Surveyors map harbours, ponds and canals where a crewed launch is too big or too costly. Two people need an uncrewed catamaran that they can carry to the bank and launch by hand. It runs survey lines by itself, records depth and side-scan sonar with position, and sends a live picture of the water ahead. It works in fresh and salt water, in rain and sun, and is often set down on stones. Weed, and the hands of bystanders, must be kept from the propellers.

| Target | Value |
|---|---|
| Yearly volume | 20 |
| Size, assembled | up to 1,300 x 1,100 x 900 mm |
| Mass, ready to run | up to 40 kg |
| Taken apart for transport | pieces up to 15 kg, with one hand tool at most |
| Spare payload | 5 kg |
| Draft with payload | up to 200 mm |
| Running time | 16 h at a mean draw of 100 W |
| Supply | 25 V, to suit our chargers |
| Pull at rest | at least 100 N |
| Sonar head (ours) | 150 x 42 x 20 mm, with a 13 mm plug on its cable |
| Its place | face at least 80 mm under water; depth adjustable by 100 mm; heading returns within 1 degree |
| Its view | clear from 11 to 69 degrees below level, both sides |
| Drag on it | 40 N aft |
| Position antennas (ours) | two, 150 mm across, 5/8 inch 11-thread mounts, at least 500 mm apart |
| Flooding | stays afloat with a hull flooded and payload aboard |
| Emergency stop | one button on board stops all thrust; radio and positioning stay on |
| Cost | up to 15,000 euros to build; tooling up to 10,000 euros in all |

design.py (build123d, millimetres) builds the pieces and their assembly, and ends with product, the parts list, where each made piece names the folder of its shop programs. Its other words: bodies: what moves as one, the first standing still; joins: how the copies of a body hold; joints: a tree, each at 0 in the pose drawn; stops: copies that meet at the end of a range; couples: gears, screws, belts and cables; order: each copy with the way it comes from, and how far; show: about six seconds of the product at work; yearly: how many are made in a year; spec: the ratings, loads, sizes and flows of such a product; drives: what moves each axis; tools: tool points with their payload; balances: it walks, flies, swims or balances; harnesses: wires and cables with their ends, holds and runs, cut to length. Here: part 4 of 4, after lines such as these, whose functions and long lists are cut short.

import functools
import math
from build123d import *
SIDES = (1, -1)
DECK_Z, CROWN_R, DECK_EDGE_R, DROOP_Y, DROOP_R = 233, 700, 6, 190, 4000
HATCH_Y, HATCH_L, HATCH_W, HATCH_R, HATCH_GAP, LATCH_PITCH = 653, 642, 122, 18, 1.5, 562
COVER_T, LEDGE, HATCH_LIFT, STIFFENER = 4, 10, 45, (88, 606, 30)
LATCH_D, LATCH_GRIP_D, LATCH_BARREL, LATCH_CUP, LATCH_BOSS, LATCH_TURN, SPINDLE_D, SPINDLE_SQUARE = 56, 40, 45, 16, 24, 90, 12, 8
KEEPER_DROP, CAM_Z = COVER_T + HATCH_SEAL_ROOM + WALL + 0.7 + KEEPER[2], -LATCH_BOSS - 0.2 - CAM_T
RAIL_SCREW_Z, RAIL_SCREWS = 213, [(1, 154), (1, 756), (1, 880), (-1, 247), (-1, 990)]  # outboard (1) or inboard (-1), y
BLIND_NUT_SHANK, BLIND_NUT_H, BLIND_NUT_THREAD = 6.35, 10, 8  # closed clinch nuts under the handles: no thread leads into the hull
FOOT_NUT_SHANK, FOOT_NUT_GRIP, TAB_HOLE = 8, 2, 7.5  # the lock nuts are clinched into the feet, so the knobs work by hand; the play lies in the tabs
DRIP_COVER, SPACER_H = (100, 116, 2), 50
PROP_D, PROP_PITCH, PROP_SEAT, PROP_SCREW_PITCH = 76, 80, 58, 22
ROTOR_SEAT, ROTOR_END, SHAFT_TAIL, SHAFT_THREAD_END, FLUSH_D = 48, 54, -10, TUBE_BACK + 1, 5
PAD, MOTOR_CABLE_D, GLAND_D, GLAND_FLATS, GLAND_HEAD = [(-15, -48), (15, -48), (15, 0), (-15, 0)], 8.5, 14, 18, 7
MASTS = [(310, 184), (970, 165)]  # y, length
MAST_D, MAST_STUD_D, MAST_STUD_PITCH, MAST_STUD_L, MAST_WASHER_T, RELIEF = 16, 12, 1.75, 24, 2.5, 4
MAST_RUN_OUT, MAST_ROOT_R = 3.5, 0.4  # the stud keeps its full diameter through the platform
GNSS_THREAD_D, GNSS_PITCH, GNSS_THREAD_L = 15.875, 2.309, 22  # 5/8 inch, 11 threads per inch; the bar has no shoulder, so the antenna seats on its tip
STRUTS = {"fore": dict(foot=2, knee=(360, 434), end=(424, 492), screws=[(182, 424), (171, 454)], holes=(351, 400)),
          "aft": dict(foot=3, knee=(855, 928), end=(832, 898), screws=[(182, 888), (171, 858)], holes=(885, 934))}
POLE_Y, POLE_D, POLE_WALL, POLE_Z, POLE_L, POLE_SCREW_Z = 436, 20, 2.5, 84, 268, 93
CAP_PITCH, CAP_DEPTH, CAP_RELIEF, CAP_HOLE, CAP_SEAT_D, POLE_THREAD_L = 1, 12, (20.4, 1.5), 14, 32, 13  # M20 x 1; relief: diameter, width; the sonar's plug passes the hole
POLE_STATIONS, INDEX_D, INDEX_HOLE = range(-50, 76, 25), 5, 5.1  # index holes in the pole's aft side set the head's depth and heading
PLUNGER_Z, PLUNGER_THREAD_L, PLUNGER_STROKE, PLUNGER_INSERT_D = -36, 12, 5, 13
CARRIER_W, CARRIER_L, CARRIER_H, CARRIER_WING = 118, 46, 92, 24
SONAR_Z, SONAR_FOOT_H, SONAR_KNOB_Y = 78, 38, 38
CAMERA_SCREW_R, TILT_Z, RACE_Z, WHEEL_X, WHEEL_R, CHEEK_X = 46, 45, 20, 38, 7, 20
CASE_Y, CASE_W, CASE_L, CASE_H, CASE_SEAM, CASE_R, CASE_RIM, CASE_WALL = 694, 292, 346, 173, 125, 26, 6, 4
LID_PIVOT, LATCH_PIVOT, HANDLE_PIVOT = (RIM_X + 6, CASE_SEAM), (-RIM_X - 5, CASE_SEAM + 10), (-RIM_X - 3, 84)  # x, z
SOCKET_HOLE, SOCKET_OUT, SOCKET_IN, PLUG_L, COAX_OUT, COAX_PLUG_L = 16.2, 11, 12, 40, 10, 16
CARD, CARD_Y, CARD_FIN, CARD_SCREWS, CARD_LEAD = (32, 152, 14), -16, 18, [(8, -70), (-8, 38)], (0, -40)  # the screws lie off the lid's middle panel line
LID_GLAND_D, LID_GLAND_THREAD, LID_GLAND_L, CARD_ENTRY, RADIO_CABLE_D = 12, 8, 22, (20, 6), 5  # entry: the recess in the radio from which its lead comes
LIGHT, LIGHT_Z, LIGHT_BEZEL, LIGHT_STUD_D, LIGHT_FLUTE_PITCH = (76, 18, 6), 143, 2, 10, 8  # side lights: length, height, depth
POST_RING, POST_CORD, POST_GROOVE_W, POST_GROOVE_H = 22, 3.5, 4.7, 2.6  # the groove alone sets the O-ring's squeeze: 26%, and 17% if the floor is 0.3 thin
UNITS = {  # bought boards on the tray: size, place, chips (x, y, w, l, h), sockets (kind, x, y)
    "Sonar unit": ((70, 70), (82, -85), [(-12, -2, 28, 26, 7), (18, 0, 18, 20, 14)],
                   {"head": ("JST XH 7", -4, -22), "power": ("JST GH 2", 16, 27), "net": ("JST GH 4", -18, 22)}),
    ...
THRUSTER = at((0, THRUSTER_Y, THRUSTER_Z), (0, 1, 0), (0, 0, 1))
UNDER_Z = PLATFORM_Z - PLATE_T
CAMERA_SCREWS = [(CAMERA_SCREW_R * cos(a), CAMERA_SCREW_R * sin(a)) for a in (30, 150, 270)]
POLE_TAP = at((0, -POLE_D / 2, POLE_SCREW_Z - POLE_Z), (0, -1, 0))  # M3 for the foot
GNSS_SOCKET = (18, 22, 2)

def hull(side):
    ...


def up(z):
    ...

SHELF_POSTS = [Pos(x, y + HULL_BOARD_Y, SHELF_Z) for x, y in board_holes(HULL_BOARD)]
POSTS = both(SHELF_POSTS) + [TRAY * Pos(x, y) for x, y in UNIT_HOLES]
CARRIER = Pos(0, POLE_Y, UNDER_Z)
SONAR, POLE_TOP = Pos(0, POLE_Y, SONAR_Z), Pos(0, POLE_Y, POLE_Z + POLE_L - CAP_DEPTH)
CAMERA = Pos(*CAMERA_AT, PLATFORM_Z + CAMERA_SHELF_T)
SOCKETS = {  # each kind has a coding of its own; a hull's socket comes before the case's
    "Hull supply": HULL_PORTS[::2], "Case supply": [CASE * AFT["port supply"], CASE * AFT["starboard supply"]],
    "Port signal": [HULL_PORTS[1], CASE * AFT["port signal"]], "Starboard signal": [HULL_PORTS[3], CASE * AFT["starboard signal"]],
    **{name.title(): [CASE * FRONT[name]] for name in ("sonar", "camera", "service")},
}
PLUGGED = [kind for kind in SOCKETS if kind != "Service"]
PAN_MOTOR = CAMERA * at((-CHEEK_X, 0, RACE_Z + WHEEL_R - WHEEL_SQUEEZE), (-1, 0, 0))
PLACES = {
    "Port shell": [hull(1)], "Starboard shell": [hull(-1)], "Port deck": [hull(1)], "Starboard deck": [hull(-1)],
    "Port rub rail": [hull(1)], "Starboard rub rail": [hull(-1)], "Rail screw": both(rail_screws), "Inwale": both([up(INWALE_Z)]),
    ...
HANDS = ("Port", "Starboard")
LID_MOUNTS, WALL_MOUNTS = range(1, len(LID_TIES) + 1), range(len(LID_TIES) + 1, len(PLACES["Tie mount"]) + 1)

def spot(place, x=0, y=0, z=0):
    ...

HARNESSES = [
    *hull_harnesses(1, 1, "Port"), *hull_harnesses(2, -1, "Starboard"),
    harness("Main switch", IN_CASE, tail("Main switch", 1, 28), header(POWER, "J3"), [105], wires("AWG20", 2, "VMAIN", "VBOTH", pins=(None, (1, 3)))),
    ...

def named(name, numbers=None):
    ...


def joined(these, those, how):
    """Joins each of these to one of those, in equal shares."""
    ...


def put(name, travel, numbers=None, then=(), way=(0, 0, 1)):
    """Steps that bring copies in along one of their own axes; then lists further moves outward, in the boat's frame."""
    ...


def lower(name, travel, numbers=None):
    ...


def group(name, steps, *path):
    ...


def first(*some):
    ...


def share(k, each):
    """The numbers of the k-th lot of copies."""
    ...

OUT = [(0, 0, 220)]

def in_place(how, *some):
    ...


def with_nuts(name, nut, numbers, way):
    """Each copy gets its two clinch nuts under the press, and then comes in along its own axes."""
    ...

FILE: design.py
def hull_steps(k, hand):
    """Builds the k-th hull, with its hatch."""
    inboard = [-SIDES[k - 1], 0, 0]
    bearing = [{"put": [f"Bearing outer ring-{k}", f"Bearing inner ring-{k}"], "from": [0, -1, 0], "travel": 15}]
    motor = (first(f"Bearing tube-{k}") + put("Bush", -15, [k]) + bearing + put("Stator", 50, [k]) + group(f"{hand} rotor", first(f"Rotor-{k}") + put("Shaft", -20, [k]), (0, 70, 0))
             + put("Shaft nut", 15, [k]) + put(f"{hand} propeller", 40) + put("Propeller screw", 30, share(k, 2)))
    thruster = (first(f"Thruster body-{k}") + put("Thruster insert", 15, share(k, 4)) + group(f"{hand} motor", motor, (0, 100, 0)) + put("Penetrator", 30, [k], way=(1, 0, 0))
                + put("Intake guard", -90, [k]) + put("Motor sleeve", -60, share(k, 2)) + put("Motor washer", 40, share(k, 2)) + put("Motor screw", 60, share(k, 2))
                + put("Outlet grille", 20, [k]) + put("Grille screw", 20, share(k, 3)) + lower("Thruster gasket", 10, [k]))
    shelf = (first(f"Gear shelf-{k}") + put("Standoff", -15, share(k, 4)) + put("Clinch nut", 10, share(k, 2)) + put("Hull board", 30, [k])
             + put("Cover spacer", 30, share(k, 4)) + put("Motor controller", 30, [k]) + put("Controller screw", 30, share(k, 2)))
    hatch = (first(f"Hatch cover-{k}") + [{"put": [f"Hatch latch-{n}", f"Latch grip-{n}"], "from": [0, 0, 1], "travel": 40} for n in share(k, 2)]
             + put("Latch nut", 40, share(k, 2)) + put("Hatch stiffener", -40, [k]))
    deck = (first(f"{hand} deck-1") + lower("Hatch gasket", 20, [k]) + put("Latch keeper", -20, share(k, 2))
            + with_nuts("Handle strip", "Handle nut", share(k, 2), (0, 0, 40)) + put("Vent nut", 30, [2 * k - 1])
            + group(f"{hand} hatch", hatch, (0, 0, HATCH_LIFT)) + put("Latch cam", -30, share(k, 2)) + put("Cam washer", 20, share(k, 2)) + put("Cam screw", 30, share(k, 2)))
    well = (first(f"Wall core-{2 * k - 1}") + [{"put": [copy], "from": inboard, "travel": 20}
                                               for copy in (f"Well wall-{k}", *named("Shelf bearer", share(k, 2)), f"Well end-{k}", f"Socket wall-{k}", f"Wall core-{2 * k}")])
    return (put("Backing plate", 10, share(k, 4), OUT) + with_nuts("Hull foot", "Foot nut", share(k, 4), (40, 0, 0)) + put("Foot screw", 50, share(k, 8))
            + put("Vent nut", 15, [2 * k], OUT) + put("Drain seal", 15, [k]) + put("Drain plug", 15, [k])
            + put("Hull supply socket", 30, [k]) + put(f"{hand} signal socket", 30, [1]) + put("Socket nut", 15, share(k, 2), OUT)
            + lower("Fore bulkhead", 220, [k]) + lower("Battery web", 220, [k]) + lower("Aft bulkhead", 220, [k])
            + group(f"{hand} well", well, (0, 0, 220)) + put("Socket trunk", -45, [k], OUT) + lower("Inwale", 40, [k])
            + in_place("poured", f"Bow foam-{k}", f"{hand} bay foam-1", f"Stern foam-{k}") + lower("Leak probe", 220, [k])
            + group(f"{hand} tray", first(f"Battery tray-{k}") + in_place("threaded", *named("Battery strap", share(k, 2))), (0, 0, 220))
            + lower("Thruster plate", 120, [k]) + group(f"{hand} thruster", thruster, (0, 0, -130)) + put("Thruster screw", 120, share(k, 4)) + put("Penetrator nut", 120, [k])
            + group(f"{hand} shelf", shelf, (0, 0, 120)) + put("Shelf screw", 120, share(k, 4)) + lower("Drip cover", 60, [k]) + put("Board screw", 60, share(k, 4))
            + group(f"{hand} deck", deck, (0, 0, 40)) + put("Deck handle", 30, share(k, 2)) + put("Handle screw", 30, share(k, 4)) + put("Vent", 30, [k])
            + in_place("wound", f"{hand} rub rail-1")  # bent round the sheer from a straight length
            + put("Rail screw", 30, share(k, len(RAIL_SCREWS))))


def hatch_parts(k, *names):
    return [copy for name in names for copy in named(name, share(k, len(PLACES[name]) // 2))]


def battery_steps(k):
    """The hatch is lifted off and both straps lie open while the pack is lowered by its loop."""
    return [{"put": [f"Battery-{k}"], "from": [0, 0, 1], "travel": 200, "aside": {copy: [0, 0, 400] for copy in hatch_parts(k, *HATCH_BODY, *LATCH_BODY)}}]


SHELLS, DECKS, RAILS, BAY_FOAMS = ([f"{hand} {name}-1" for hand in HANDS] for name in ("shell", "deck", "rub rail", "bay foam"))
HATCH_BODY, LATCH_BODY = ("Hatch cover", "Hatch stiffener", "Hatch latch", "Latch nut"), ("Latch grip", "Latch cam", "Cam washer", "Cam screw")
WELL_SIDES = ("Well wall", "Socket wall")
STRUT_NAMES = [f"{hand} {end} strut" for hand in HANDS for end in STRUTS]
PAN_BODY = ["Camera platform-1", "Camera board-1", "Pan motor-1", "Tilt motor-1", *named("Camera roller")]
CAMERA_PARTS = ["Camera base-1", "Camera cover-1", "Camera dome-1", "Camera race-1", "Pan wheel-1", "Camera head-1", *PAN_BODY]
TRAY_POSTS = range(2 * len(SHELF_POSTS) + 1, len(POSTS) + 1)

FRAME_STEPS = (first("Platform-1") + [{"put": [f"{name}-1" for name in STRUT_NAMES], "from": [0, 0, -1], "travel": 100}] + put("Strut screw", 30) + put("Strut nut", 20)
               + put("Nose beam", -40) + put("Beam screw", 30) + put("Beam nut", 30))
POLE_STEPS = (first("Pole foot-1") + lower("Pole", 50) + put("Pole screw", 20) + [{"put": ["Transducer-1", *named("Side scan array")], "from": [0, 0, -1], "travel": 20}]
              + put("Thumb screw", 25, then=[(0, 60, 0)]))
CASE_STEPS = (first("Case base-1") + put("Case valve", 40) + put("Case handle", 40, way=(-1, 0, 0)) + put("Handle pin", 36, then=[(-30, 0, 0)])
              + put("Case supply socket", 30) + [step for kind in [*SOCKETS][2:] for step in put(f"{kind} socket", 30, [len(SOCKETS[kind])])]
              + put("Tie mount", 15, WALL_MOUNTS, OUT) + put("Socket nut", 15, range(5, 12), OUT) + put("Coax socket", 30, [1, 2]) + put("Coax nut", 15, [1, 2], OUT) + put("Socket cap", 20))
TRAY_STEPS = first("Electronics tray-1") + put("Standoff", -15, TRAY_POSTS) + lower("Gap pad", 20) + [step for name in ("Power board", *UNITS) for step in lower(name, 40)] + put("Board screw", 40, TRAY_POSTS)
RADIO_STEPS = first("Radio housing-1") + put("Rod antenna", 30) + put("Socket nut", 50, [12])
LID_STEPS = (first("Case lid-1") + put("Case seal", -20) + put("Coax socket", 30, [3]) + put("Coax nut", 60, [3]) + put("Tie mount", 60, LID_MOUNTS)
             + put("Port light", 20) + put("Starboard light", 30) + put("Light nut", 15, then=[(0, 0, -40)])
             + put("Gland seal", 60) + put("Lid gland", 60) + put("Gland nut", 20) + lower("Radio gasket", 20)
             + lower("Radio card", 20) + put("Lid washer", 60) + put("Card screw", 70) + group("radio", RADIO_STEPS, (0, 0, 45)) + put("Housing screw", 70))
ORDER = (first(*SHELLS) + hull_steps(1, "Port") + hull_steps(2, "Starboard")
         + group("frame", FRAME_STEPS, (0, 0, 2), (0, -1020, 0)) + put("Knob", 24, [1, 2, 3, 4, 7, 8, 9, 10], OUT) + put("Knob", 24, [5, 6, 11, 12], [(0, -420, 0)])
         + put("Foot washer", 15) + put("Foot bolt", 28)
         + group("carrier", first("Pole carrier-1") + put("Carrier insert", 20) + put("Plunger insert", 20)
                 + put("Clamp nut", 60) + put("Clamp washer", 60) + put("Clamp screw", 90), (0, 0, -120))
         + lower("Camera shelf", 30) + put("Shelf bolt", 40) + put("Carrier bolt", 40) + group("pole", POLE_STEPS, (0, 0, -170))
         + lower("Pole cap", 30) + lower("Cap grommet", 30) + [{"put": ["Plunger-1", "Plunger pin-1"], "from": [0, 1, 0], "travel": 30}]
         + [{"put": CAMERA_PARTS, "from": [0, 0, 1], "travel": 40}] + put("Camera screw", 30)
         + lower("Fore mast", 40) + lower("Aft mast", 40) + put("Mast washer", 30) + put("Mast nut", 30) + lower("GNSS antenna", 40)
         + group("case", CASE_STEPS, (0, 0, 280)) + lower("Mount gasket", 160) + lower("Tray post", 160) + put("Case nut", 30) + group("tray", TRAY_STEPS, (0, 0, 140)) + lower("Tray screw", 140)
         + put("Stop switch", 40) + put("Stop switch nut", 32, then=OUT) + put("Main switch", 40) + put("Main switch nut", 32, then=OUT)
         + group("lid", LID_STEPS, (0, 0, 60)) + put("Lid pin", 60) + put("Case latch", 40, way=(-1, 0, 0)) + put("Latch pin", 60) + lower("Whip antenna", 20)
         + [step for kind in PLUGGED for step in put(f"{kind} plug", 20)] + put("Coax plug", 20) + battery_steps(1) + battery_steps(2))

# Machine screws without a lock nut and the GNSS antennas are set in thread locker; it is listed as no join
JOINS = [
    *(join for name in ("Fore bulkhead", "Battery web", "Aft bulkhead", *WELL_SIDES, "Well end", "Socket trunk", "Bow foam", "Stern foam", "Battery tray", "Backing plate", "Thruster plate", "Hull foot")
      for join in joined(named(name), SHELLS, "glue")),  # methacrylate on the plastics, polyurethane on the metal
    *joined(DECKS, SHELLS, "glue"), *joined(named("Inwale"), SHELLS, "glue"), *joined(named("Inwale"), DECKS, "glue"), *joined(named("Vent nut", [2, 4]), SHELLS, "glue"),
    *joined(RAILS, DECKS, "glue"), *joined(RAILS, SHELLS, "glue"), *joined(named("Hatch gasket"), DECKS, "glue"), *joined(named("Latch keeper"), DECKS, "glue"),
    *joined(named("Hatch stiffener"), named("Hatch cover"), "glue"), *joined(named("Hatch latch"), named("Hatch cover"), "glue"),  # elastic polyurethane sealant
    *joined(BAY_FOAMS, SHELLS, "glue"), *joined(named("Socket trunk"), named("Socket wall"), "glue"),
    *joined(named("Wall core", [1, 3]), named("Well wall"), "glue"), *joined(named("Wall core", [2, 4]), named("Socket wall"), "glue"),
    *(join for name in ("Well end", "Shelf bearer", "Battery web", "Aft bulkhead", "Battery tray") for wall in WELL_SIDES for join in joined(named(name), named(wall), "glue")),
    *joined(named("Vent nut", [1, 3]), DECKS, "glue"), *joined(named("Handle strip"), DECKS, "glue"),
    *joined(named("Handle nut"), named("Handle strip"), "press"), *joined(named("Foot nut"), named("Hull foot"), "press"),  # self-clinching
    *joined(named("Leak probe"), named("Battery web"), "glue"),
    *joined(named("Battery strap"), named("Battery"), "tie"), *joined(named("Battery strap"), named("Battery tray"), "tie"),  # drawn tight by a cam buckle
    *joined(named("Standoff", share(1, 2 * len(SHELF_POSTS))), named("Gear shelf"), "press"), *joined(named("Clinch nut"), named("Gear shelf"), "press"),  # self-clinching
    *joined(named("Standoff", TRAY_POSTS), ["Electronics tray-1"], "press"),  # self-clinching
    *joined(named("Thruster insert"), named("Thruster body"), "press"), *joined(named("Carrier insert") + ["Plunger insert-1"], ["Pole carrier-1"], "press"),  # knurled and melted in
    *joined(named("Bush"), named("Bearing tube"), "press"), *joined(named("Stator"), named("Bearing tube"), "glue"), *joined(named("Shaft"), named("Rotor"), "press"),
    *joined(named("Tie mount", LID_MOUNTS), ["Case lid-1"], "weld"), *joined(named("Tie mount", WALL_MOUNTS), ["Case base-1"], "weld"),  # by hot air
    *joined(named("Gap pad"), ["Electronics tray-1"], "glue"),  # self-adhesive
    ["Pole cap-1", "Pole-1", "glue"],  # thread locker: the cap alone keeps the pole in the boat while the plunger is pulled
    ["Cap grommet-1", "Pole cap-1", "press"], ["Case seal-1", "Case lid-1", "press"],
    *joined(named("Lid pin") + named("Handle pin"), ["Case base-1"], "press"), *joined(named("Latch pin"), ["Case lid-1"], "press"),
]


# ======== Product

def made(folder, material, finish, **more):
    return {"folder": folder, "material": material, "finish": finish, **more}


def bought(name, finish, material, grams, *threads, **more):
    return {"bought": name, "finish": finish, "material": material, "grams": grams, "threads": list(threads), **more}


def stock(name):
    return {"bought": name, "finish": "brass", "material": "brass C360"} if "INSERT" in name else {"bought": name, "finish": "stainless steel", "material": A4}


def thread(male, d, pitch, z0, z1, x=0, y=0):
    return {"male": male, "d": d, "pitch": pitch, "from": [x, y, z0], "to": [x, y, z1]}


def connector(kind, name):
    """A panel socket and, if a cable goes there, its plug."""
    inlet = kind == "Case supply"
    pieces = {f"{kind} socket": bought(f"panel {'inlet, male' if inlet else 'socket, female'}, with leads, {name}, IP68", "nickel", "brass C360", 20,
                                       thread(True, 16, 1.5, 0, -SOCKET_IN), thread(inlet, 12, 1, SOCKET_OUT, 3.5))}
    if kind in PLUGGED:
        pieces[f"{kind} plug"] = bought(f"cable plug, {'female' if inlet else 'male'}, {name}, IP68", BLACK, "PA6", 18, thread(not inlet, 12, 1, 0, -6))
    return pieces


def mast_threads(length):
    return [thread(True, MAST_STUD_D, MAST_STUD_PITCH, -MAST_RUN_OUT, -MAST_STUD_L), thread(True, GNSS_THREAD_D, GNSS_PITCH, length + RELIEF, length + GNSS_THREAD_L)]


def hinge(name, on, place, axis, **more):
    return {"name": name, "type": "hinge", "on": on, "moves": name, "at": spot(place), "axis": axis, **more}


def slide(*joint, **more):
    return hinge(*joint, **more) | {"type": "slide"}


SHEET, BAR, A4 = "aluminium 5052-H32", "aluminium 6061-T6", "stainless steel 316"
YELLOW, BLACK, WHITE, POWDER, RUBBER = "#f0d800 plastic", "#2c2c2f plastic", "white plastic", "#2e2e32 paint", "#38383a rubber"
ANODISED, CREAM = "#303034 anodised", "#d9cfa6 plastic"
FOAM = "two-part polyurethane resin for closed-cell buoyancy foam 35 kg/m3"
DOME_CAMERA = "IP dome camera with pan motor and tilt motor, 12 V 6 W, IP66"
MOTOR = "flooded brushless outrunner motor 24 V 400 W 210 rpm/V with potted stator 29 x 24 and N42SH magnets in an epoxy-sealed steel ring"
TURN_LATCH = "sealed flush quarter-turn compression latch 56 mm, with O-ring and detents"
BEARING = "sealed full-ceramic ball bearing 624, 4 x 13 x 5, for running in water"
PLUNGER = "stainless spring index plunger M10x1, pin 5, stroke 5"
LATCHES = [(f"{hand.lower()} hatch", f"{hand.lower()} {way} cam") for hand in HANDS for way in ("fore", "aft")]
SONAR_HEAD = "survey transducer, 200 kHz depth with 455 kHz side scan"
POLE_RANGE = [UNDER_Z - POLE_Z - POLE_L + CAP_DEPTH, UNDER_Z - CARRIER_H - SONAR_Z - SONAR_FOOT_H]

product = {
    "name": "Hydrographic survey catamaran",
    "yearly": 20,
    "pieces": {
        "Port shell": made("port_shell", "ASA", YELLOW),
        "Starboard shell": made("starboard_shell", "ASA", YELLOW),
        "Port deck": made("port_deck", "ASA", YELLOW),
        "Starboard deck": made("starboard_deck", "ASA", YELLOW),
        "Port rub rail": bought("EPDM D fender profile 20 x 12, port length", RUBBER, "rubber EPDM", 450),
        "Starboard rub rail": bought("EPDM D fender profile 20 x 12, starboard length", RUBBER, "rubber EPDM", 450),
        "Rail screw": stock("TAPPING 3.5x19"),
        "Inwale": made("inwale", "ABS", WHITE),
        "Hatch cover": made("hatch_cover", "ASA", YELLOW),
        "Hatch gasket": bought("self-adhesive hollow EPDM sponge D seal 8 x 8, 0.08 N/mm at 5 mm, joined to a ring", RUBBER, "foam", 28),
        "Hatch latch": bought(TURN_LATCH, BLACK, "PA6-GF30", 19, thread(True, LATCH_BARREL, 1.5, 0, -LATCH_CUP)),
        "Latch nut": bought("panel lock nut M45x1.5", BLACK, "PA6-GF30", 5, thread(False, LATCH_BARREL, 1.5, 0, 6)),
        "Latch grip": bought(TURN_LATCH, BLACK, "PA6-GF30", 18, thread(False, 5, 0.8, CAM_Z + 0.2, CAM_Z + 14)),
        "Latch cam": bought("ramped offset cam for quarter-turn latch, square 8, reach 39, pull-up 4", BLACK, "PA6-GF30", 12),
        "Cam washer": bought("wide washer 5.3 x 15 x 1.2, ISO 7093", "stainless steel", A4, 1.5),
        "Cam screw": stock("ISO7380 M5x12"),
        "Latch keeper": made("latch_keeper", A4, "stainless steel"),
        "Hatch stiffener": made("hatch_stiffener", SHEET, "aluminium"),
        "Deck handle": bought("flat pull-up carrying handle 124 mm, rubber over webbing with steel bushes, 40 kg", RUBBER, "rubber EPDM", 45),
        "Handle strip": made("handle_strip", SHEET, "aluminium"),
        "Handle nut": bought("blind self-clinching nut M4 with knurled shank and closed end", "stainless steel", A4, 2, thread(False, 4, 0.7, -1, BLIND_NUT_THREAD)),
        "Handle screw": stock("ISO7380 M4x14") | {"finish": "blackened steel"},
        "Hull foot": made("hull_foot", BAR, ANODISED),
        "Backing plate": made("backing_plate", A4, "stainless steel"),
        "Foot screw": stock("ISO4762 M5x16"),
        "Fore bulkhead": made("fore_bulkhead", "ASA", YELLOW),
        "Battery web": made("battery_web", "ASA", YELLOW),
        "Aft bulkhead": made("aft_bulkhead", "ASA", YELLOW),
        "Bow foam": bought(f"{FOAM}, bow", CREAM, "foam", 115),
        "Well wall": made("well_wall", "ASA", YELLOW),
        "Socket wall": made("socket_wall", "ASA", YELLOW),
        "Wall core": made("wall_core", "foam", WHITE),
        "Well end": made("well_end", "ASA", YELLOW),
        "Socket trunk": made("socket_trunk", "PVC", WHITE),
        "Shelf bearer": made("shelf_bearer", "ABS", WHITE),
        "Shelf screw": stock("TAPPING 3.5x16"),
        "Port bay foam": bought(f"{FOAM}, port bay", CREAM, "foam", 195),
        "Starboard bay foam": bought(f"{FOAM}, starboard bay", CREAM, "foam", 195),
        "Stern foam": bought(f"{FOAM}, stern", CREAM, "foam", 50),
        "Battery tray": made("battery_tray", SHEET, "aluminium"),

        "Battery": bought("lithium-ion battery pack 7S7P 25.2 V 35 Ah 880 Wh with protection board, thermistor, 25 A fuse and lifting loop", "#2456a6 plastic", "PVC", 4800),
        "Battery strap": bought("25 mm webbing strap with cam buckle", BLACK, "fabric", 30),
        "Gear shelf": made("gear_shelf", SHEET, "aluminium"),
        "Hull board": made("hull_board", "FR4", "green plastic"),
        "Cover spacer": bought("hexagon spacer M3x50, male-female", "nickel", "brass C360", 11, thread(True, 3, 0.5, 0, -6), thread(False, 3, 0.5, SPACER_H, SPACER_H - 8)),
        "Drip cover": made("drip_cover", "PC", "clear"),
        "Motor controller": bought("potted reversible sensorless brushless controller 36 V 35 A with phase current limit, set to 16 A (23 A for two seconds), and stall cut-out", "#30343c paint", BAR, 70),
        "Clinch nut": stock("CLINCH M3"),
        "Controller screw": stock("ISO7380 M3x8"),
        "Leak probe": bought("two-pin bilge leak probe", WHITE, "PVC", 6),
        "Vent": bought("membrane pressure vent M12x1.5", BLACK, "PA6", 4, thread(True, 12, 1.5, 0, -10)),
        "Drain plug": bought("drain plug M12x1.5", BLACK, "PA6", 4, thread(True, 12, 1.5, 0, -10)),
        "Drain seal": bought("EPDM sealing washer 12 x 20 x 1.5", RUBBER, "rubber EPDM", 0.4),
        "Vent nut": bought("bonding nut M12x1.5 with flange 24", "stainless steel", A4, 10, thread(False, 12, 1.5, 0, 6)),
        "Thruster plate": made("thruster_plate", SHEET, "aluminium"),
        "Thruster screw": stock("ISO7380 M4x14"),
        "Thruster insert": stock("INSERT M4x8"),
        "Penetrator": bought("potted cable gland M14x1.5 with face O-ring", "#b02820 paint", BAR, 10, thread(True, GLAND_D, 1.5, 0, -16)),
        "Penetrator nut": bought("panel lock nut M14x1.5", "stainless steel", A4, 6, thread(False, GLAND_D, 1.5, 0, 5)),
        "Thruster body": made("thruster_body", "PA12", BLACK),
        "Thruster gasket": made("thruster_gasket", "rubber EPDM", RUBBER),
        "Intake guard": made("intake_guard", "PA12", BLACK),
        "Outlet grille": made("outlet_grille", A4, "stainless steel"),
        "Grille screw": stock("TAPPING 2.9x9.5"),
        "Bearing tube": made("bearing_tube", A4, "stainless steel"),
        "Motor screw": stock("ISO4762 M4x25"),
        "Motor washer": stock("ISO7089 M4"),
        "Motor sleeve": bought("spacer sleeve 4.3 x 6, faced to length at fitting", "stainless steel", A4, 2),
        "Bush": bought("flanged plain bearing 6 x 8 x 9 of filled polymer, for running under water", "grey plastic", "PBT-GF30", 0.4),
        "Shaft": made("shaft", A4, "stainless steel"),
        "Bearing outer ring": bought(BEARING, WHITE, "ceramic", 1.7),
        "Bearing inner ring": bought(BEARING, WHITE, "ceramic", 0.7),
        "Shaft nut": stock("ISO10511 M4"),
        "Stator": bought(MOTOR, "copper", "copper", 128),
        "Rotor": bought(MOTOR, "black paint", "mild steel S235", 85,  # its end plate, with the shaft's seat and the threads, is stainless
                        *(thread(False, 3, 0.5, ROTOR_END, ROTOR_SEAT, 0, way * PROP_SCREW_PITCH / 2) for way in (-1, 1))),
        "Port propeller": made("port_propeller", "PA12", BLACK),
        "Starboard propeller": made("starboard_propeller", "PA12", BLACK),
        "Propeller screw": stock("ISO4762 M3x10"),
        "Platform": made("platform", SHEET, POWDER),
        "Port fore strut": made("port_fore_strut", SHEET, POWDER),
        "Port aft strut": made("port_aft_strut", SHEET, POWDER),
        "Starboard fore strut": made("starboard_fore_strut", SHEET, POWDER),
        "Starboard aft strut": made("starboard_aft_strut", SHEET, POWDER),
        "Strut screw": stock("ISO10642 M4x16") | {"finish": "blackened steel"},
        "Strut nut": stock("ISO10511 M4"),
        "Nose beam": made("nose_beam", SHEET, POWDER),
        "Beam screw": stock("ISO10642 M4x16") | {"finish": "blackened steel"},
        "Beam nut": stock("ISO10511 M4"),
        "Knob": bought("low star knob 32 with stainless stud M6x20", BLACK, A4, 18, thread(True, 6, 1, 0, -20)),  # the grip is nylon
        "Foot bolt": stock("ISO4762 M6x20"),
        "Foot washer": stock("ISO7089 M6"),
        "Foot nut": bought("self-clinching hexagon lock nut M6 with knurled shank and nylon insert", "stainless steel", A4, 4, thread(False, 6, 1, -FOOT_NUT_GRIP, 4.5)),
        "Pole carrier": made("pole_carrier", "PA12", BLACK),
        "Carrier insert": stock("INSERT M5x10"),
        "Shelf bolt": stock("ISO4762 M5x25") | {"finish": "blackened steel"},
        "Carrier bolt": stock("ISO4762 M5x16") | {"finish": "blackened steel"},
        "Clamp screw": stock("ISO4762 M4x35"),
        "Clamp washer": stock("ISO7089 M4"),
        "Clamp nut": stock("ISO10511 M4"),
        "Plunger insert": bought("knurled heat-set insert M10x1, 13 x 12", "brass", "brass C360", 5, thread(False, 10, 1, 0, -PLUNGER_THREAD_L)),
        "Plunger": bought(PLUNGER, "stainless steel", A4, 10, thread(True, 10, 1, 0, -PLUNGER_THREAD_L)),
        "Plunger pin": bought(PLUNGER, BLACK, A4, 9),  # the knob is nylon
        "Pole": made("pole", BAR, ANODISED, threads=[{"male": False, "d": 3, "pitch": 0.5, "from": spot(POLE_TAP), "to": spot(POLE_TAP, z=-POLE_WALL)},
                                                     thread(True, POLE_D, CAP_PITCH, POLE_L - POLE_THREAD_L, POLE_L)]),
        "Pole cap": made("pole_cap", BAR, ANODISED, threads=[thread(False, POLE_D, CAP_PITCH, 0, CAP_DEPTH - CAP_RELIEF[1])]),
        "Cap grommet": bought("slit EPDM snap-in cable grommet and strain relief 4.5 x 14 x 11", RUBBER, "rubber EPDM", 2),
        "Pole foot": made("pole_foot", "PA12", BLACK),
        "Pole screw": stock("ISO7380 M3x6"),
        "Transducer": bought(SONAR_HEAD, BLACK, "PVC", 260, thread(False, 5, 0.8, 0, -11, 0, SONAR_KNOB_Y)),
        "Side scan array": bought(SONAR_HEAD, BLACK, "PVC", 5),
        "Thumb screw": bought("star knob 16 with stainless stud M5x20", BLACK, A4, 6, thread(True, 5, 0.8, 0, -20)),  # the grip is nylon
        "Fore mast": made("fore_mast", BAR, ANODISED, threads=mast_threads(MASTS[0][1])),
        "Aft mast": made("aft_mast", BAR, ANODISED, threads=mast_threads(MASTS[1][1])),
        "Mast washer": stock("ISO7089 M12"),
        "Mast nut": stock("ISO7040 M12"),
        "GNSS antenna": bought("multi-band GNSS survey antenna 150 mm, 5/8-11 mount", WHITE, "ASA", 380, thread(False, GNSS_THREAD_D, GNSS_PITCH, 0, GNSS_THREAD_L), thread(True, 6.35, 0.7, 1, -6, *GNSS_SOCKET[:2])),
        "Camera shelf": made("camera_shelf", SHEET, POWDER),
        "Camera screw": stock("ISO7380 M4x12"),
        "Camera base": bought(DOME_CAMERA, "white paint", "aluminium A380", 115, *(thread(False, 4, 0.7, 0, 8, x, y) for x, y in CAMERA_SCREWS)),
        "Camera cover": bought(DOME_CAMERA, "white paint", "aluminium A380", 120),
        "Camera dome": bought(DOME_CAMERA, "smoked clear", "PC", 37),
        "Camera race": bought(DOME_CAMERA, BLACK, "acetal (POM)", 45),
        "Camera platform": bought(DOME_CAMERA, BLACK, "PC", 16),
        "Camera board": bought(DOME_CAMERA, "green plastic", "FR4", 10),
        "Camera roller": bought(DOME_CAMERA, "stainless steel", A4, 2),
        "Pan motor": bought(DOME_CAMERA, "blackened steel", "steel DC01", 18),
        "Pan wheel": bought(DOME_CAMERA, RUBBER, "rubber", 3),
        "Tilt motor": bought(DOME_CAMERA, "blackened steel", "steel DC01", 18),
        "Camera head": bought(DOME_CAMERA, BLACK, "PC", 60),
        "Case base": bought("watertight equipment case 358 x 326 x 173, base, machined to drawing by its supplier", YELLOW, "PP", 1000, {"male": False, "d": 12, "pitch": 1.5, "from": [-CASE_W / 2, 0, HANDLE_PIVOT[1]], "to": [CASE_WALL - CASE_W / 2, 0, HANDLE_PIVOT[1]]}),
        "Case lid": bought("watertight equipment case 358 x 326 x 173, lid, machined to drawing by its supplier", YELLOW, "PP", 590),
        "Case seal": bought("EPDM sponge lid seal", RUBBER, "foam", 8),
        "Case valve": bought("case pressure valve M12x1.5", BLACK, "PA6", 6, thread(True, 12, 1.5, 0, -6)),
        "Case latch": bought("case latch 40 mm", BLACK, "PA6", 30),
        "Case handle": bought("folding case handle 140 mm", BLACK, "PP", 50),
        "Lid pin": stock("ISO2338 4x50"),
        "Latch pin": stock("ISO2338 3x50"),
        "Handle pin": stock("ISO2338 4x32"),
        "Tie mount": bought("weld-on polypropylene cable tie mount 19 x 19", WHITE, "PP", 0.5),
        "Tray post": made("tray_post", BAR, "aluminium"),
        "Mount gasket": {"bought": f"ORING {POST_RING}x{POST_CORD}", "finish": RUBBER, "material": "rubber EPDM"},
        "Case nut": stock("ISO7040 M8"),
        "Electronics tray": made("electronics_tray", SHEET, "aluminium"),
        "Tray screw": stock("ISO7380 M6x10"),
        "Gap pad": bought("self-adhesive thermal gap pad 30 x 30 x 6, 3 W/mK", "#8fa3b8 rubber", "silicone", 15),
        "Standoff": stock("STANDOFF M3x8"),
        "Board screw": stock("ISO7380 M3x6"),
        "Power board": made("power_board", "FR4", "green plastic"),
        "Sonar unit": bought("echo sounder and side-scan module 12 V 8 W, Ethernet", "#1d5c38 plastic", "FR4", 110),
        "GNSS receiver": bought("dual-antenna RTK GNSS receiver module 5 V 1.5 W", "#1f4788 plastic", "FR4", 40),
        "Router": bought("five-port Ethernet router module 12 V 3 W with two powered ports", "#1d5c38 plastic", "FR4", 80),
        "Computer": bought("single-board computer 5 V 6 W", "#1d5c38 plastic", "FR4", 70),
        "Autopilot": bought("autopilot module with IMU and compass 5 V 2 W", BLACK, "FR4", 45),
        "Telemetry radio": bought("UHF telemetry radio module 5 V 2 W", "#1f4788 plastic", "FR4", 20),
        "Control receiver": bought("remote-control receiver module 5 V 0.5 W with chip aerial", "#8a2020 plastic", "FR4", 8),
        **connector("Hull supply", "M12 T-coded power connector 63 V 12 A"),
        **connector("Case supply", "M12 T-coded power connector 63 V 12 A"),
        **connector("Port signal", "M12 A-coded 5-pole connector 60 V"),
        **connector("Starboard signal", "M12 B-coded 5-pole connector 60 V"),
        **connector("Sonar", "slim screened 7-pole connector 250 V with M12 lock ring"),
        **connector("Camera", "M12 A-coded screened 8-pole connector 30 V"),
        **connector("Service", "M12 D-coded Ethernet connector"),
        "Socket nut": bought("panel lock nut M16x1.5", "nickel", "brass C360", 4, thread(False, 16, 1.5, 0, 3.5)),
        "Socket cap": bought("M12 sealing cap", BLACK, "PA6", 7, thread(True, 12, 1, 0, -6)),
        "Coax socket": bought("sealed SMA bulkhead socket with pigtail", "nickel", "brass C360", 12, thread(True, 10, 0.75, 0, -SOCKET_IN), thread(True, 6.35, 0.7, 3, COAX_OUT)),
        "Coax nut": stock("ISO4035 M10x0.75"),
        "Coax plug": bought("SMA cable plug", "nickel", "brass C360", 5, thread(False, 6.35, 0.7, -5, 0)),
        "Stop switch": bought("latching emergency stop button 22 mm, normally closed, 30 V 3 A, IP67", "#c0281e plastic", "PA6", 40, thread(True, 22, 1, 0, -12)),
        "Stop switch nut": bought("panel lock nut M22x1", BLACK, "PA6", 2, thread(False, 22, 1, 0, 5)),
        "Main switch": bought("latching push switch 19 mm, 36 V 10 A, IP67", "stainless steel", A4, 25, thread(True, 19, 1, 0, -12)),
        "Main switch nut": bought("panel lock nut M19x1", "nickel", "brass C360", 4, thread(False, 19, 1, 0, 3)),
        "Whip antenna": bought("UHF whip antenna 290 mm, SMA", BLACK, "PA6", 30, thread(False, 6.35, 0.7, 0, 6)),
        "Rod antenna": bought("glass-fibre 2.4 GHz rod antenna 8 dBi with stud and pigtail", "#bdbdb8 plastic", "PA6-GF30", 110, thread(True, 16, 1.5, 0, -10)),
        "Radio housing": made("radio_housing", "PA12", BLACK),
        "Radio gasket": made("radio_gasket", "foam", RUBBER),
        "Radio card": bought("2.4 GHz broadband radio module 12 V 5 W, with Cat5e lead, potted in a finned heat sink, IP67", ANODISED, BAR, 190,
                             *(thread(False, 4, 0.7, 0, 8, x, y) for x, y in CARD_SCREWS)),
        "Lid gland": bought("cable gland M12x1.5 for 3 to 6.5 mm, IP68", BLACK, "PA6", 4, thread(True, LID_GLAND_D, 1.5, 0, -LID_GLAND_THREAD)),
        "Gland seal": bought("EPDM sealing washer 12 x 17 x 1.5", RUBBER, "rubber EPDM", 0.2),
        "Gland nut": bought("panel lock nut M12x1.5", "nickel", "brass C360", 2, thread(False, LID_GLAND_D, 1.5, 0, 3)),
        "Lid washer": bought("steel-backed EPDM sealing washer 3.5 x 11 x 1.5", RUBBER, "rubber EPDM", 0.4),
        "Card screw": stock("ISO7380 M4x14"),
        "Housing screw": stock("TAPPING 3.5x16"),
        **{f"{hand} light": bought(f"{colour} LED side light 12 V 0.5 W with stud M10x0.75 and leads, IP67", f"{shade} plastic", "PC", 10, thread(True, LIGHT_STUD_D, 0.75, 0, -SOCKET_IN))
           for hand, colour, shade in (("Port", "red", "#b3261e"), ("Starboard", "green", "#157a5c"))},
        "Light nut": stock("ISO4035 M10x0.75"),
    },
    "bodies": {
        "boat": [],
        **{f"{hand.lower()} propeller": [f"{hand} propeller-1", *(f"{name}-{k}" for name in ("Rotor", "Shaft", "Bearing inner ring", "Shaft nut")),
                                         *named("Propeller screw", share(k, 2))] for k, hand in enumerate(HANDS, 1)},
        **{f"{hand.lower()} hatch": hatch_parts(k, *HATCH_BODY) for k, hand in enumerate(HANDS, 1)},
        **{cam: [f"{name}-{n}" for name in LATCH_BODY] for n, (_, cam) in enumerate(LATCHES, 1)},
        "pan": PAN_BODY, "pan wheel": ["Pan wheel-1"], "tilt": ["Camera head-1"], "plunger": ["Plunger pin-1"],
        "pole": ["Pole-1", "Pole cap-1", "Cap grommet-1", "Pole foot-1", "Pole screw-1", "Transducer-1", "Thumb screw-1", *named("Side scan array")],
        "lid": ["Case lid-1", "Case seal-1", "Coax socket-3", "Coax nut-3", "Whip antenna-1", "Radio housing-1", "Radio gasket-1", "Radio card-1", "Rod antenna-1",
                "Socket nut-12", "Lid gland-1", "Gland seal-1", "Gland nut-1", *named("Lid washer"), *named("Card screw"), *named("Housing screw"),
                "Port light-1", "Starboard light-1", *named("Light nut"), *named("Latch pin"), *named("Tie mount", LID_MOUNTS)],
        "fore latch": ["Case latch-1"], "aft latch": ["Case latch-2"], "handle": ["Case handle-1"],
    },
    "joins": JOINS,
    "joints": [
        *(hinge(f"{hand.lower()} propeller", "boat", hull(side) * THRUSTER, [0, -side, 0]) for side, hand in zip(SIDES, HANDS)),  # positive is ahead
        hinge("pan", "boat", CAMERA * up(11), [0, 0, 1], range=[-180, 180]),
        hinge("pan wheel", "pan", PAN_MOTOR, [1, 0, 0]),
        hinge("tilt", "pan", CAMERA * up(TILT_Z), [-1, 0, 0], range=[0, 90]),
        slide("plunger", "boat", PLACES["Plunger"][0], [0, 1, 0], range=[0, PLUNGER_STROKE]),
        # The carrier's clamp is set once, to take up the play; the plunger holds depth and heading
        slide("pole", "boat", CARRIER, [0, 0, 1], range=POLE_RANGE, holds_by=["Plunger pin-1", "Pole-1"], after={"plunger": PLUNGER_STROKE}),
        hinge("lid", "boat", PLACES["Lid pin"][0], [0, 1, 0], range=[0, 100], after={"fore latch": 60, "aft latch": 60}),
        *(hinge(name, "lid", PLACES["Case latch"][k], [0, 1, 0], range=[0, 60], holds_by=[f"Latch pin-{k + 1}", f"Case latch-{k + 1}"]) for k, name in enumerate(("fore latch", "aft latch"))),
        hinge("handle", "boat", PLACES["Case handle"][0], [0, 1, 0], range=[0, 157], holds_by="hand"),
        *(slide(hatch, "boat", hull(side) * Pos(0, HATCH_Y, DECK_Z), [0, 0, 1], range=[0, HATCH_LIFT], comes_out=True, holds_by="hand",
                after={cam: LATCH_TURN for on, cam in LATCHES if on == hatch})
          for side, (hatch, _) in zip(SIDES, LATCHES[::2])),
        *(hinge(cam, hatch, PLACES["Latch grip"][k] * up(-LATCH_CUP), [0, 0, 1], range=[0, LATCH_TURN], holds_by=[f"Hatch latch-{k + 1}", f"Latch grip-{k + 1}"])
          for k, (hatch, cam) in enumerate(LATCHES)),
    ],
    "stops": [{"joint": "pole", "at": POLE_RANGE[0], "between": ["Pole cap-1", "Pole carrier-1"]},
              {"joint": "pole", "at": POLE_RANGE[1], "between": ["Pole foot-1", "Pole carrier-1"]},
              {"joint": "lid", "at": 100, "between": ["Case lid-1", "Case base-1"]}],
    "couples": [{"follows": "pan wheel", "drive": "pan", "ratio": WHEEL_X / WHEEL_R, "between": ["Pan wheel-1", "Camera race-1"], "friction": True}],
    "drives": [
        *({"joint": f"{hand.lower()} propeller", "by": [f"Stator-{k}", f"Rotor-{k}"], "rated": 0.7, "peak": 1.0, "speed": 21600} for k, hand in enumerate(HANDS, 1)),
        {"joint": "pan", "by": ["Pan motor-1", "Pan wheel-1"], "rated": 0.05, "peak": 0.08, "speed": 60},
        {"joint": "tilt", "by": ["Tilt motor-1", "Camera head-1"], "rated": 0.01, "peak": 0.015, "speed": 45},
    ],
    "tools": [{"on": "Transducer-1", "at": spot(SONAR, 0, 0, -20), "payload_kg": 5}],  # the boat's spare load, put at the sonar head
    "balances": True,  # it swims
    # Rails
    #   25 V drive, 16 A a hull, in AWG12 silicone (38 A): battery with its own 25 A fuse, 20 A fuse and DC power relay on the hull board, motor controller.
    #   Full power takes 13 A rms a phase in the 2.5 mm2 motor cable (17 A); the controller measures the phases, holds their crest to 16 A
    #   (23 A for two seconds, the peak torque), and stops a fouled propeller.
    #   25 V electronics, 2 A: a 4 A fuse in each hull, supply cable, sharing diodes, main switch, 3 A fuse.
    #   12 V, 2.2 A: sonar unit (1 A fuse), stop circuit and side lights (0.5 A fuse each) and router (2 A fuse); the router powers the camera (with its pan and tilt motors) and the lid radio.
    #   5 V, 2.4 A: computer and autopilot (2 A fuse); the autopilot powers GNSS receiver, telemetry radio and control receiver.
    #   Stop: stop switch and arming relay in series feed the relay coils in both hulls, through the signal cables. A small relay passes the throttle
    #   and precharges the controller; the power relay follows once it is charged. A stop opens both, so either alone stops the thruster.
    #   The autopilot reads each pack's voltage ahead of the sharing diodes, each drive's voltage behind its relay, and each leak probe.
    "harnesses": HARNESSES,
    "order": ORDER,
    "show": [
        {"move": {"plunger": PLUNGER_STROKE}, "seconds": 0.2},
        {"move": {"pole": POLE_STATIONS[0]}, "seconds": 0.8},
        {"move": {"plunger": 0}, "seconds": 0.2},
        {"move": {"port propeller": 1440, "starboard propeller": 1440, "pan": -90, "tilt": 20}, "seconds": 1.5, "steady": True},  # along a survey line
        {"move": {"port propeller": 2880, "starboard propeller": 360, "pan": 0, "tilt": 60}, "seconds": 1.5, "steady": True},  # turn on the spot
        {"move": {"port propeller": 4320, "starboard propeller": 1800, "pan": 90, "tilt": 0}, "seconds": 1.5, "steady": True},  # next line
        {"move": {"plunger": PLUNGER_STROKE}, "seconds": 0.2},
        {"move": {"pole": POLE_STATIONS[-1], "pan": 30}, "seconds": 1},
        {"move": {"plunger": 0}, "seconds": 0.2},
    ],
    "spec": {"grams": 35000, "size": [960, 1140, 774], "volts": 25, "watts": 100, "run_hours": 16,
             "loads": [{"on": "Transducer-1", "newtons": 40, "way": [0, 1, 0]}, *({"on": f"Thruster body-{k}", "newtons": 80, "way": [0, -1, 0]} for k in (1, 2))]},
}
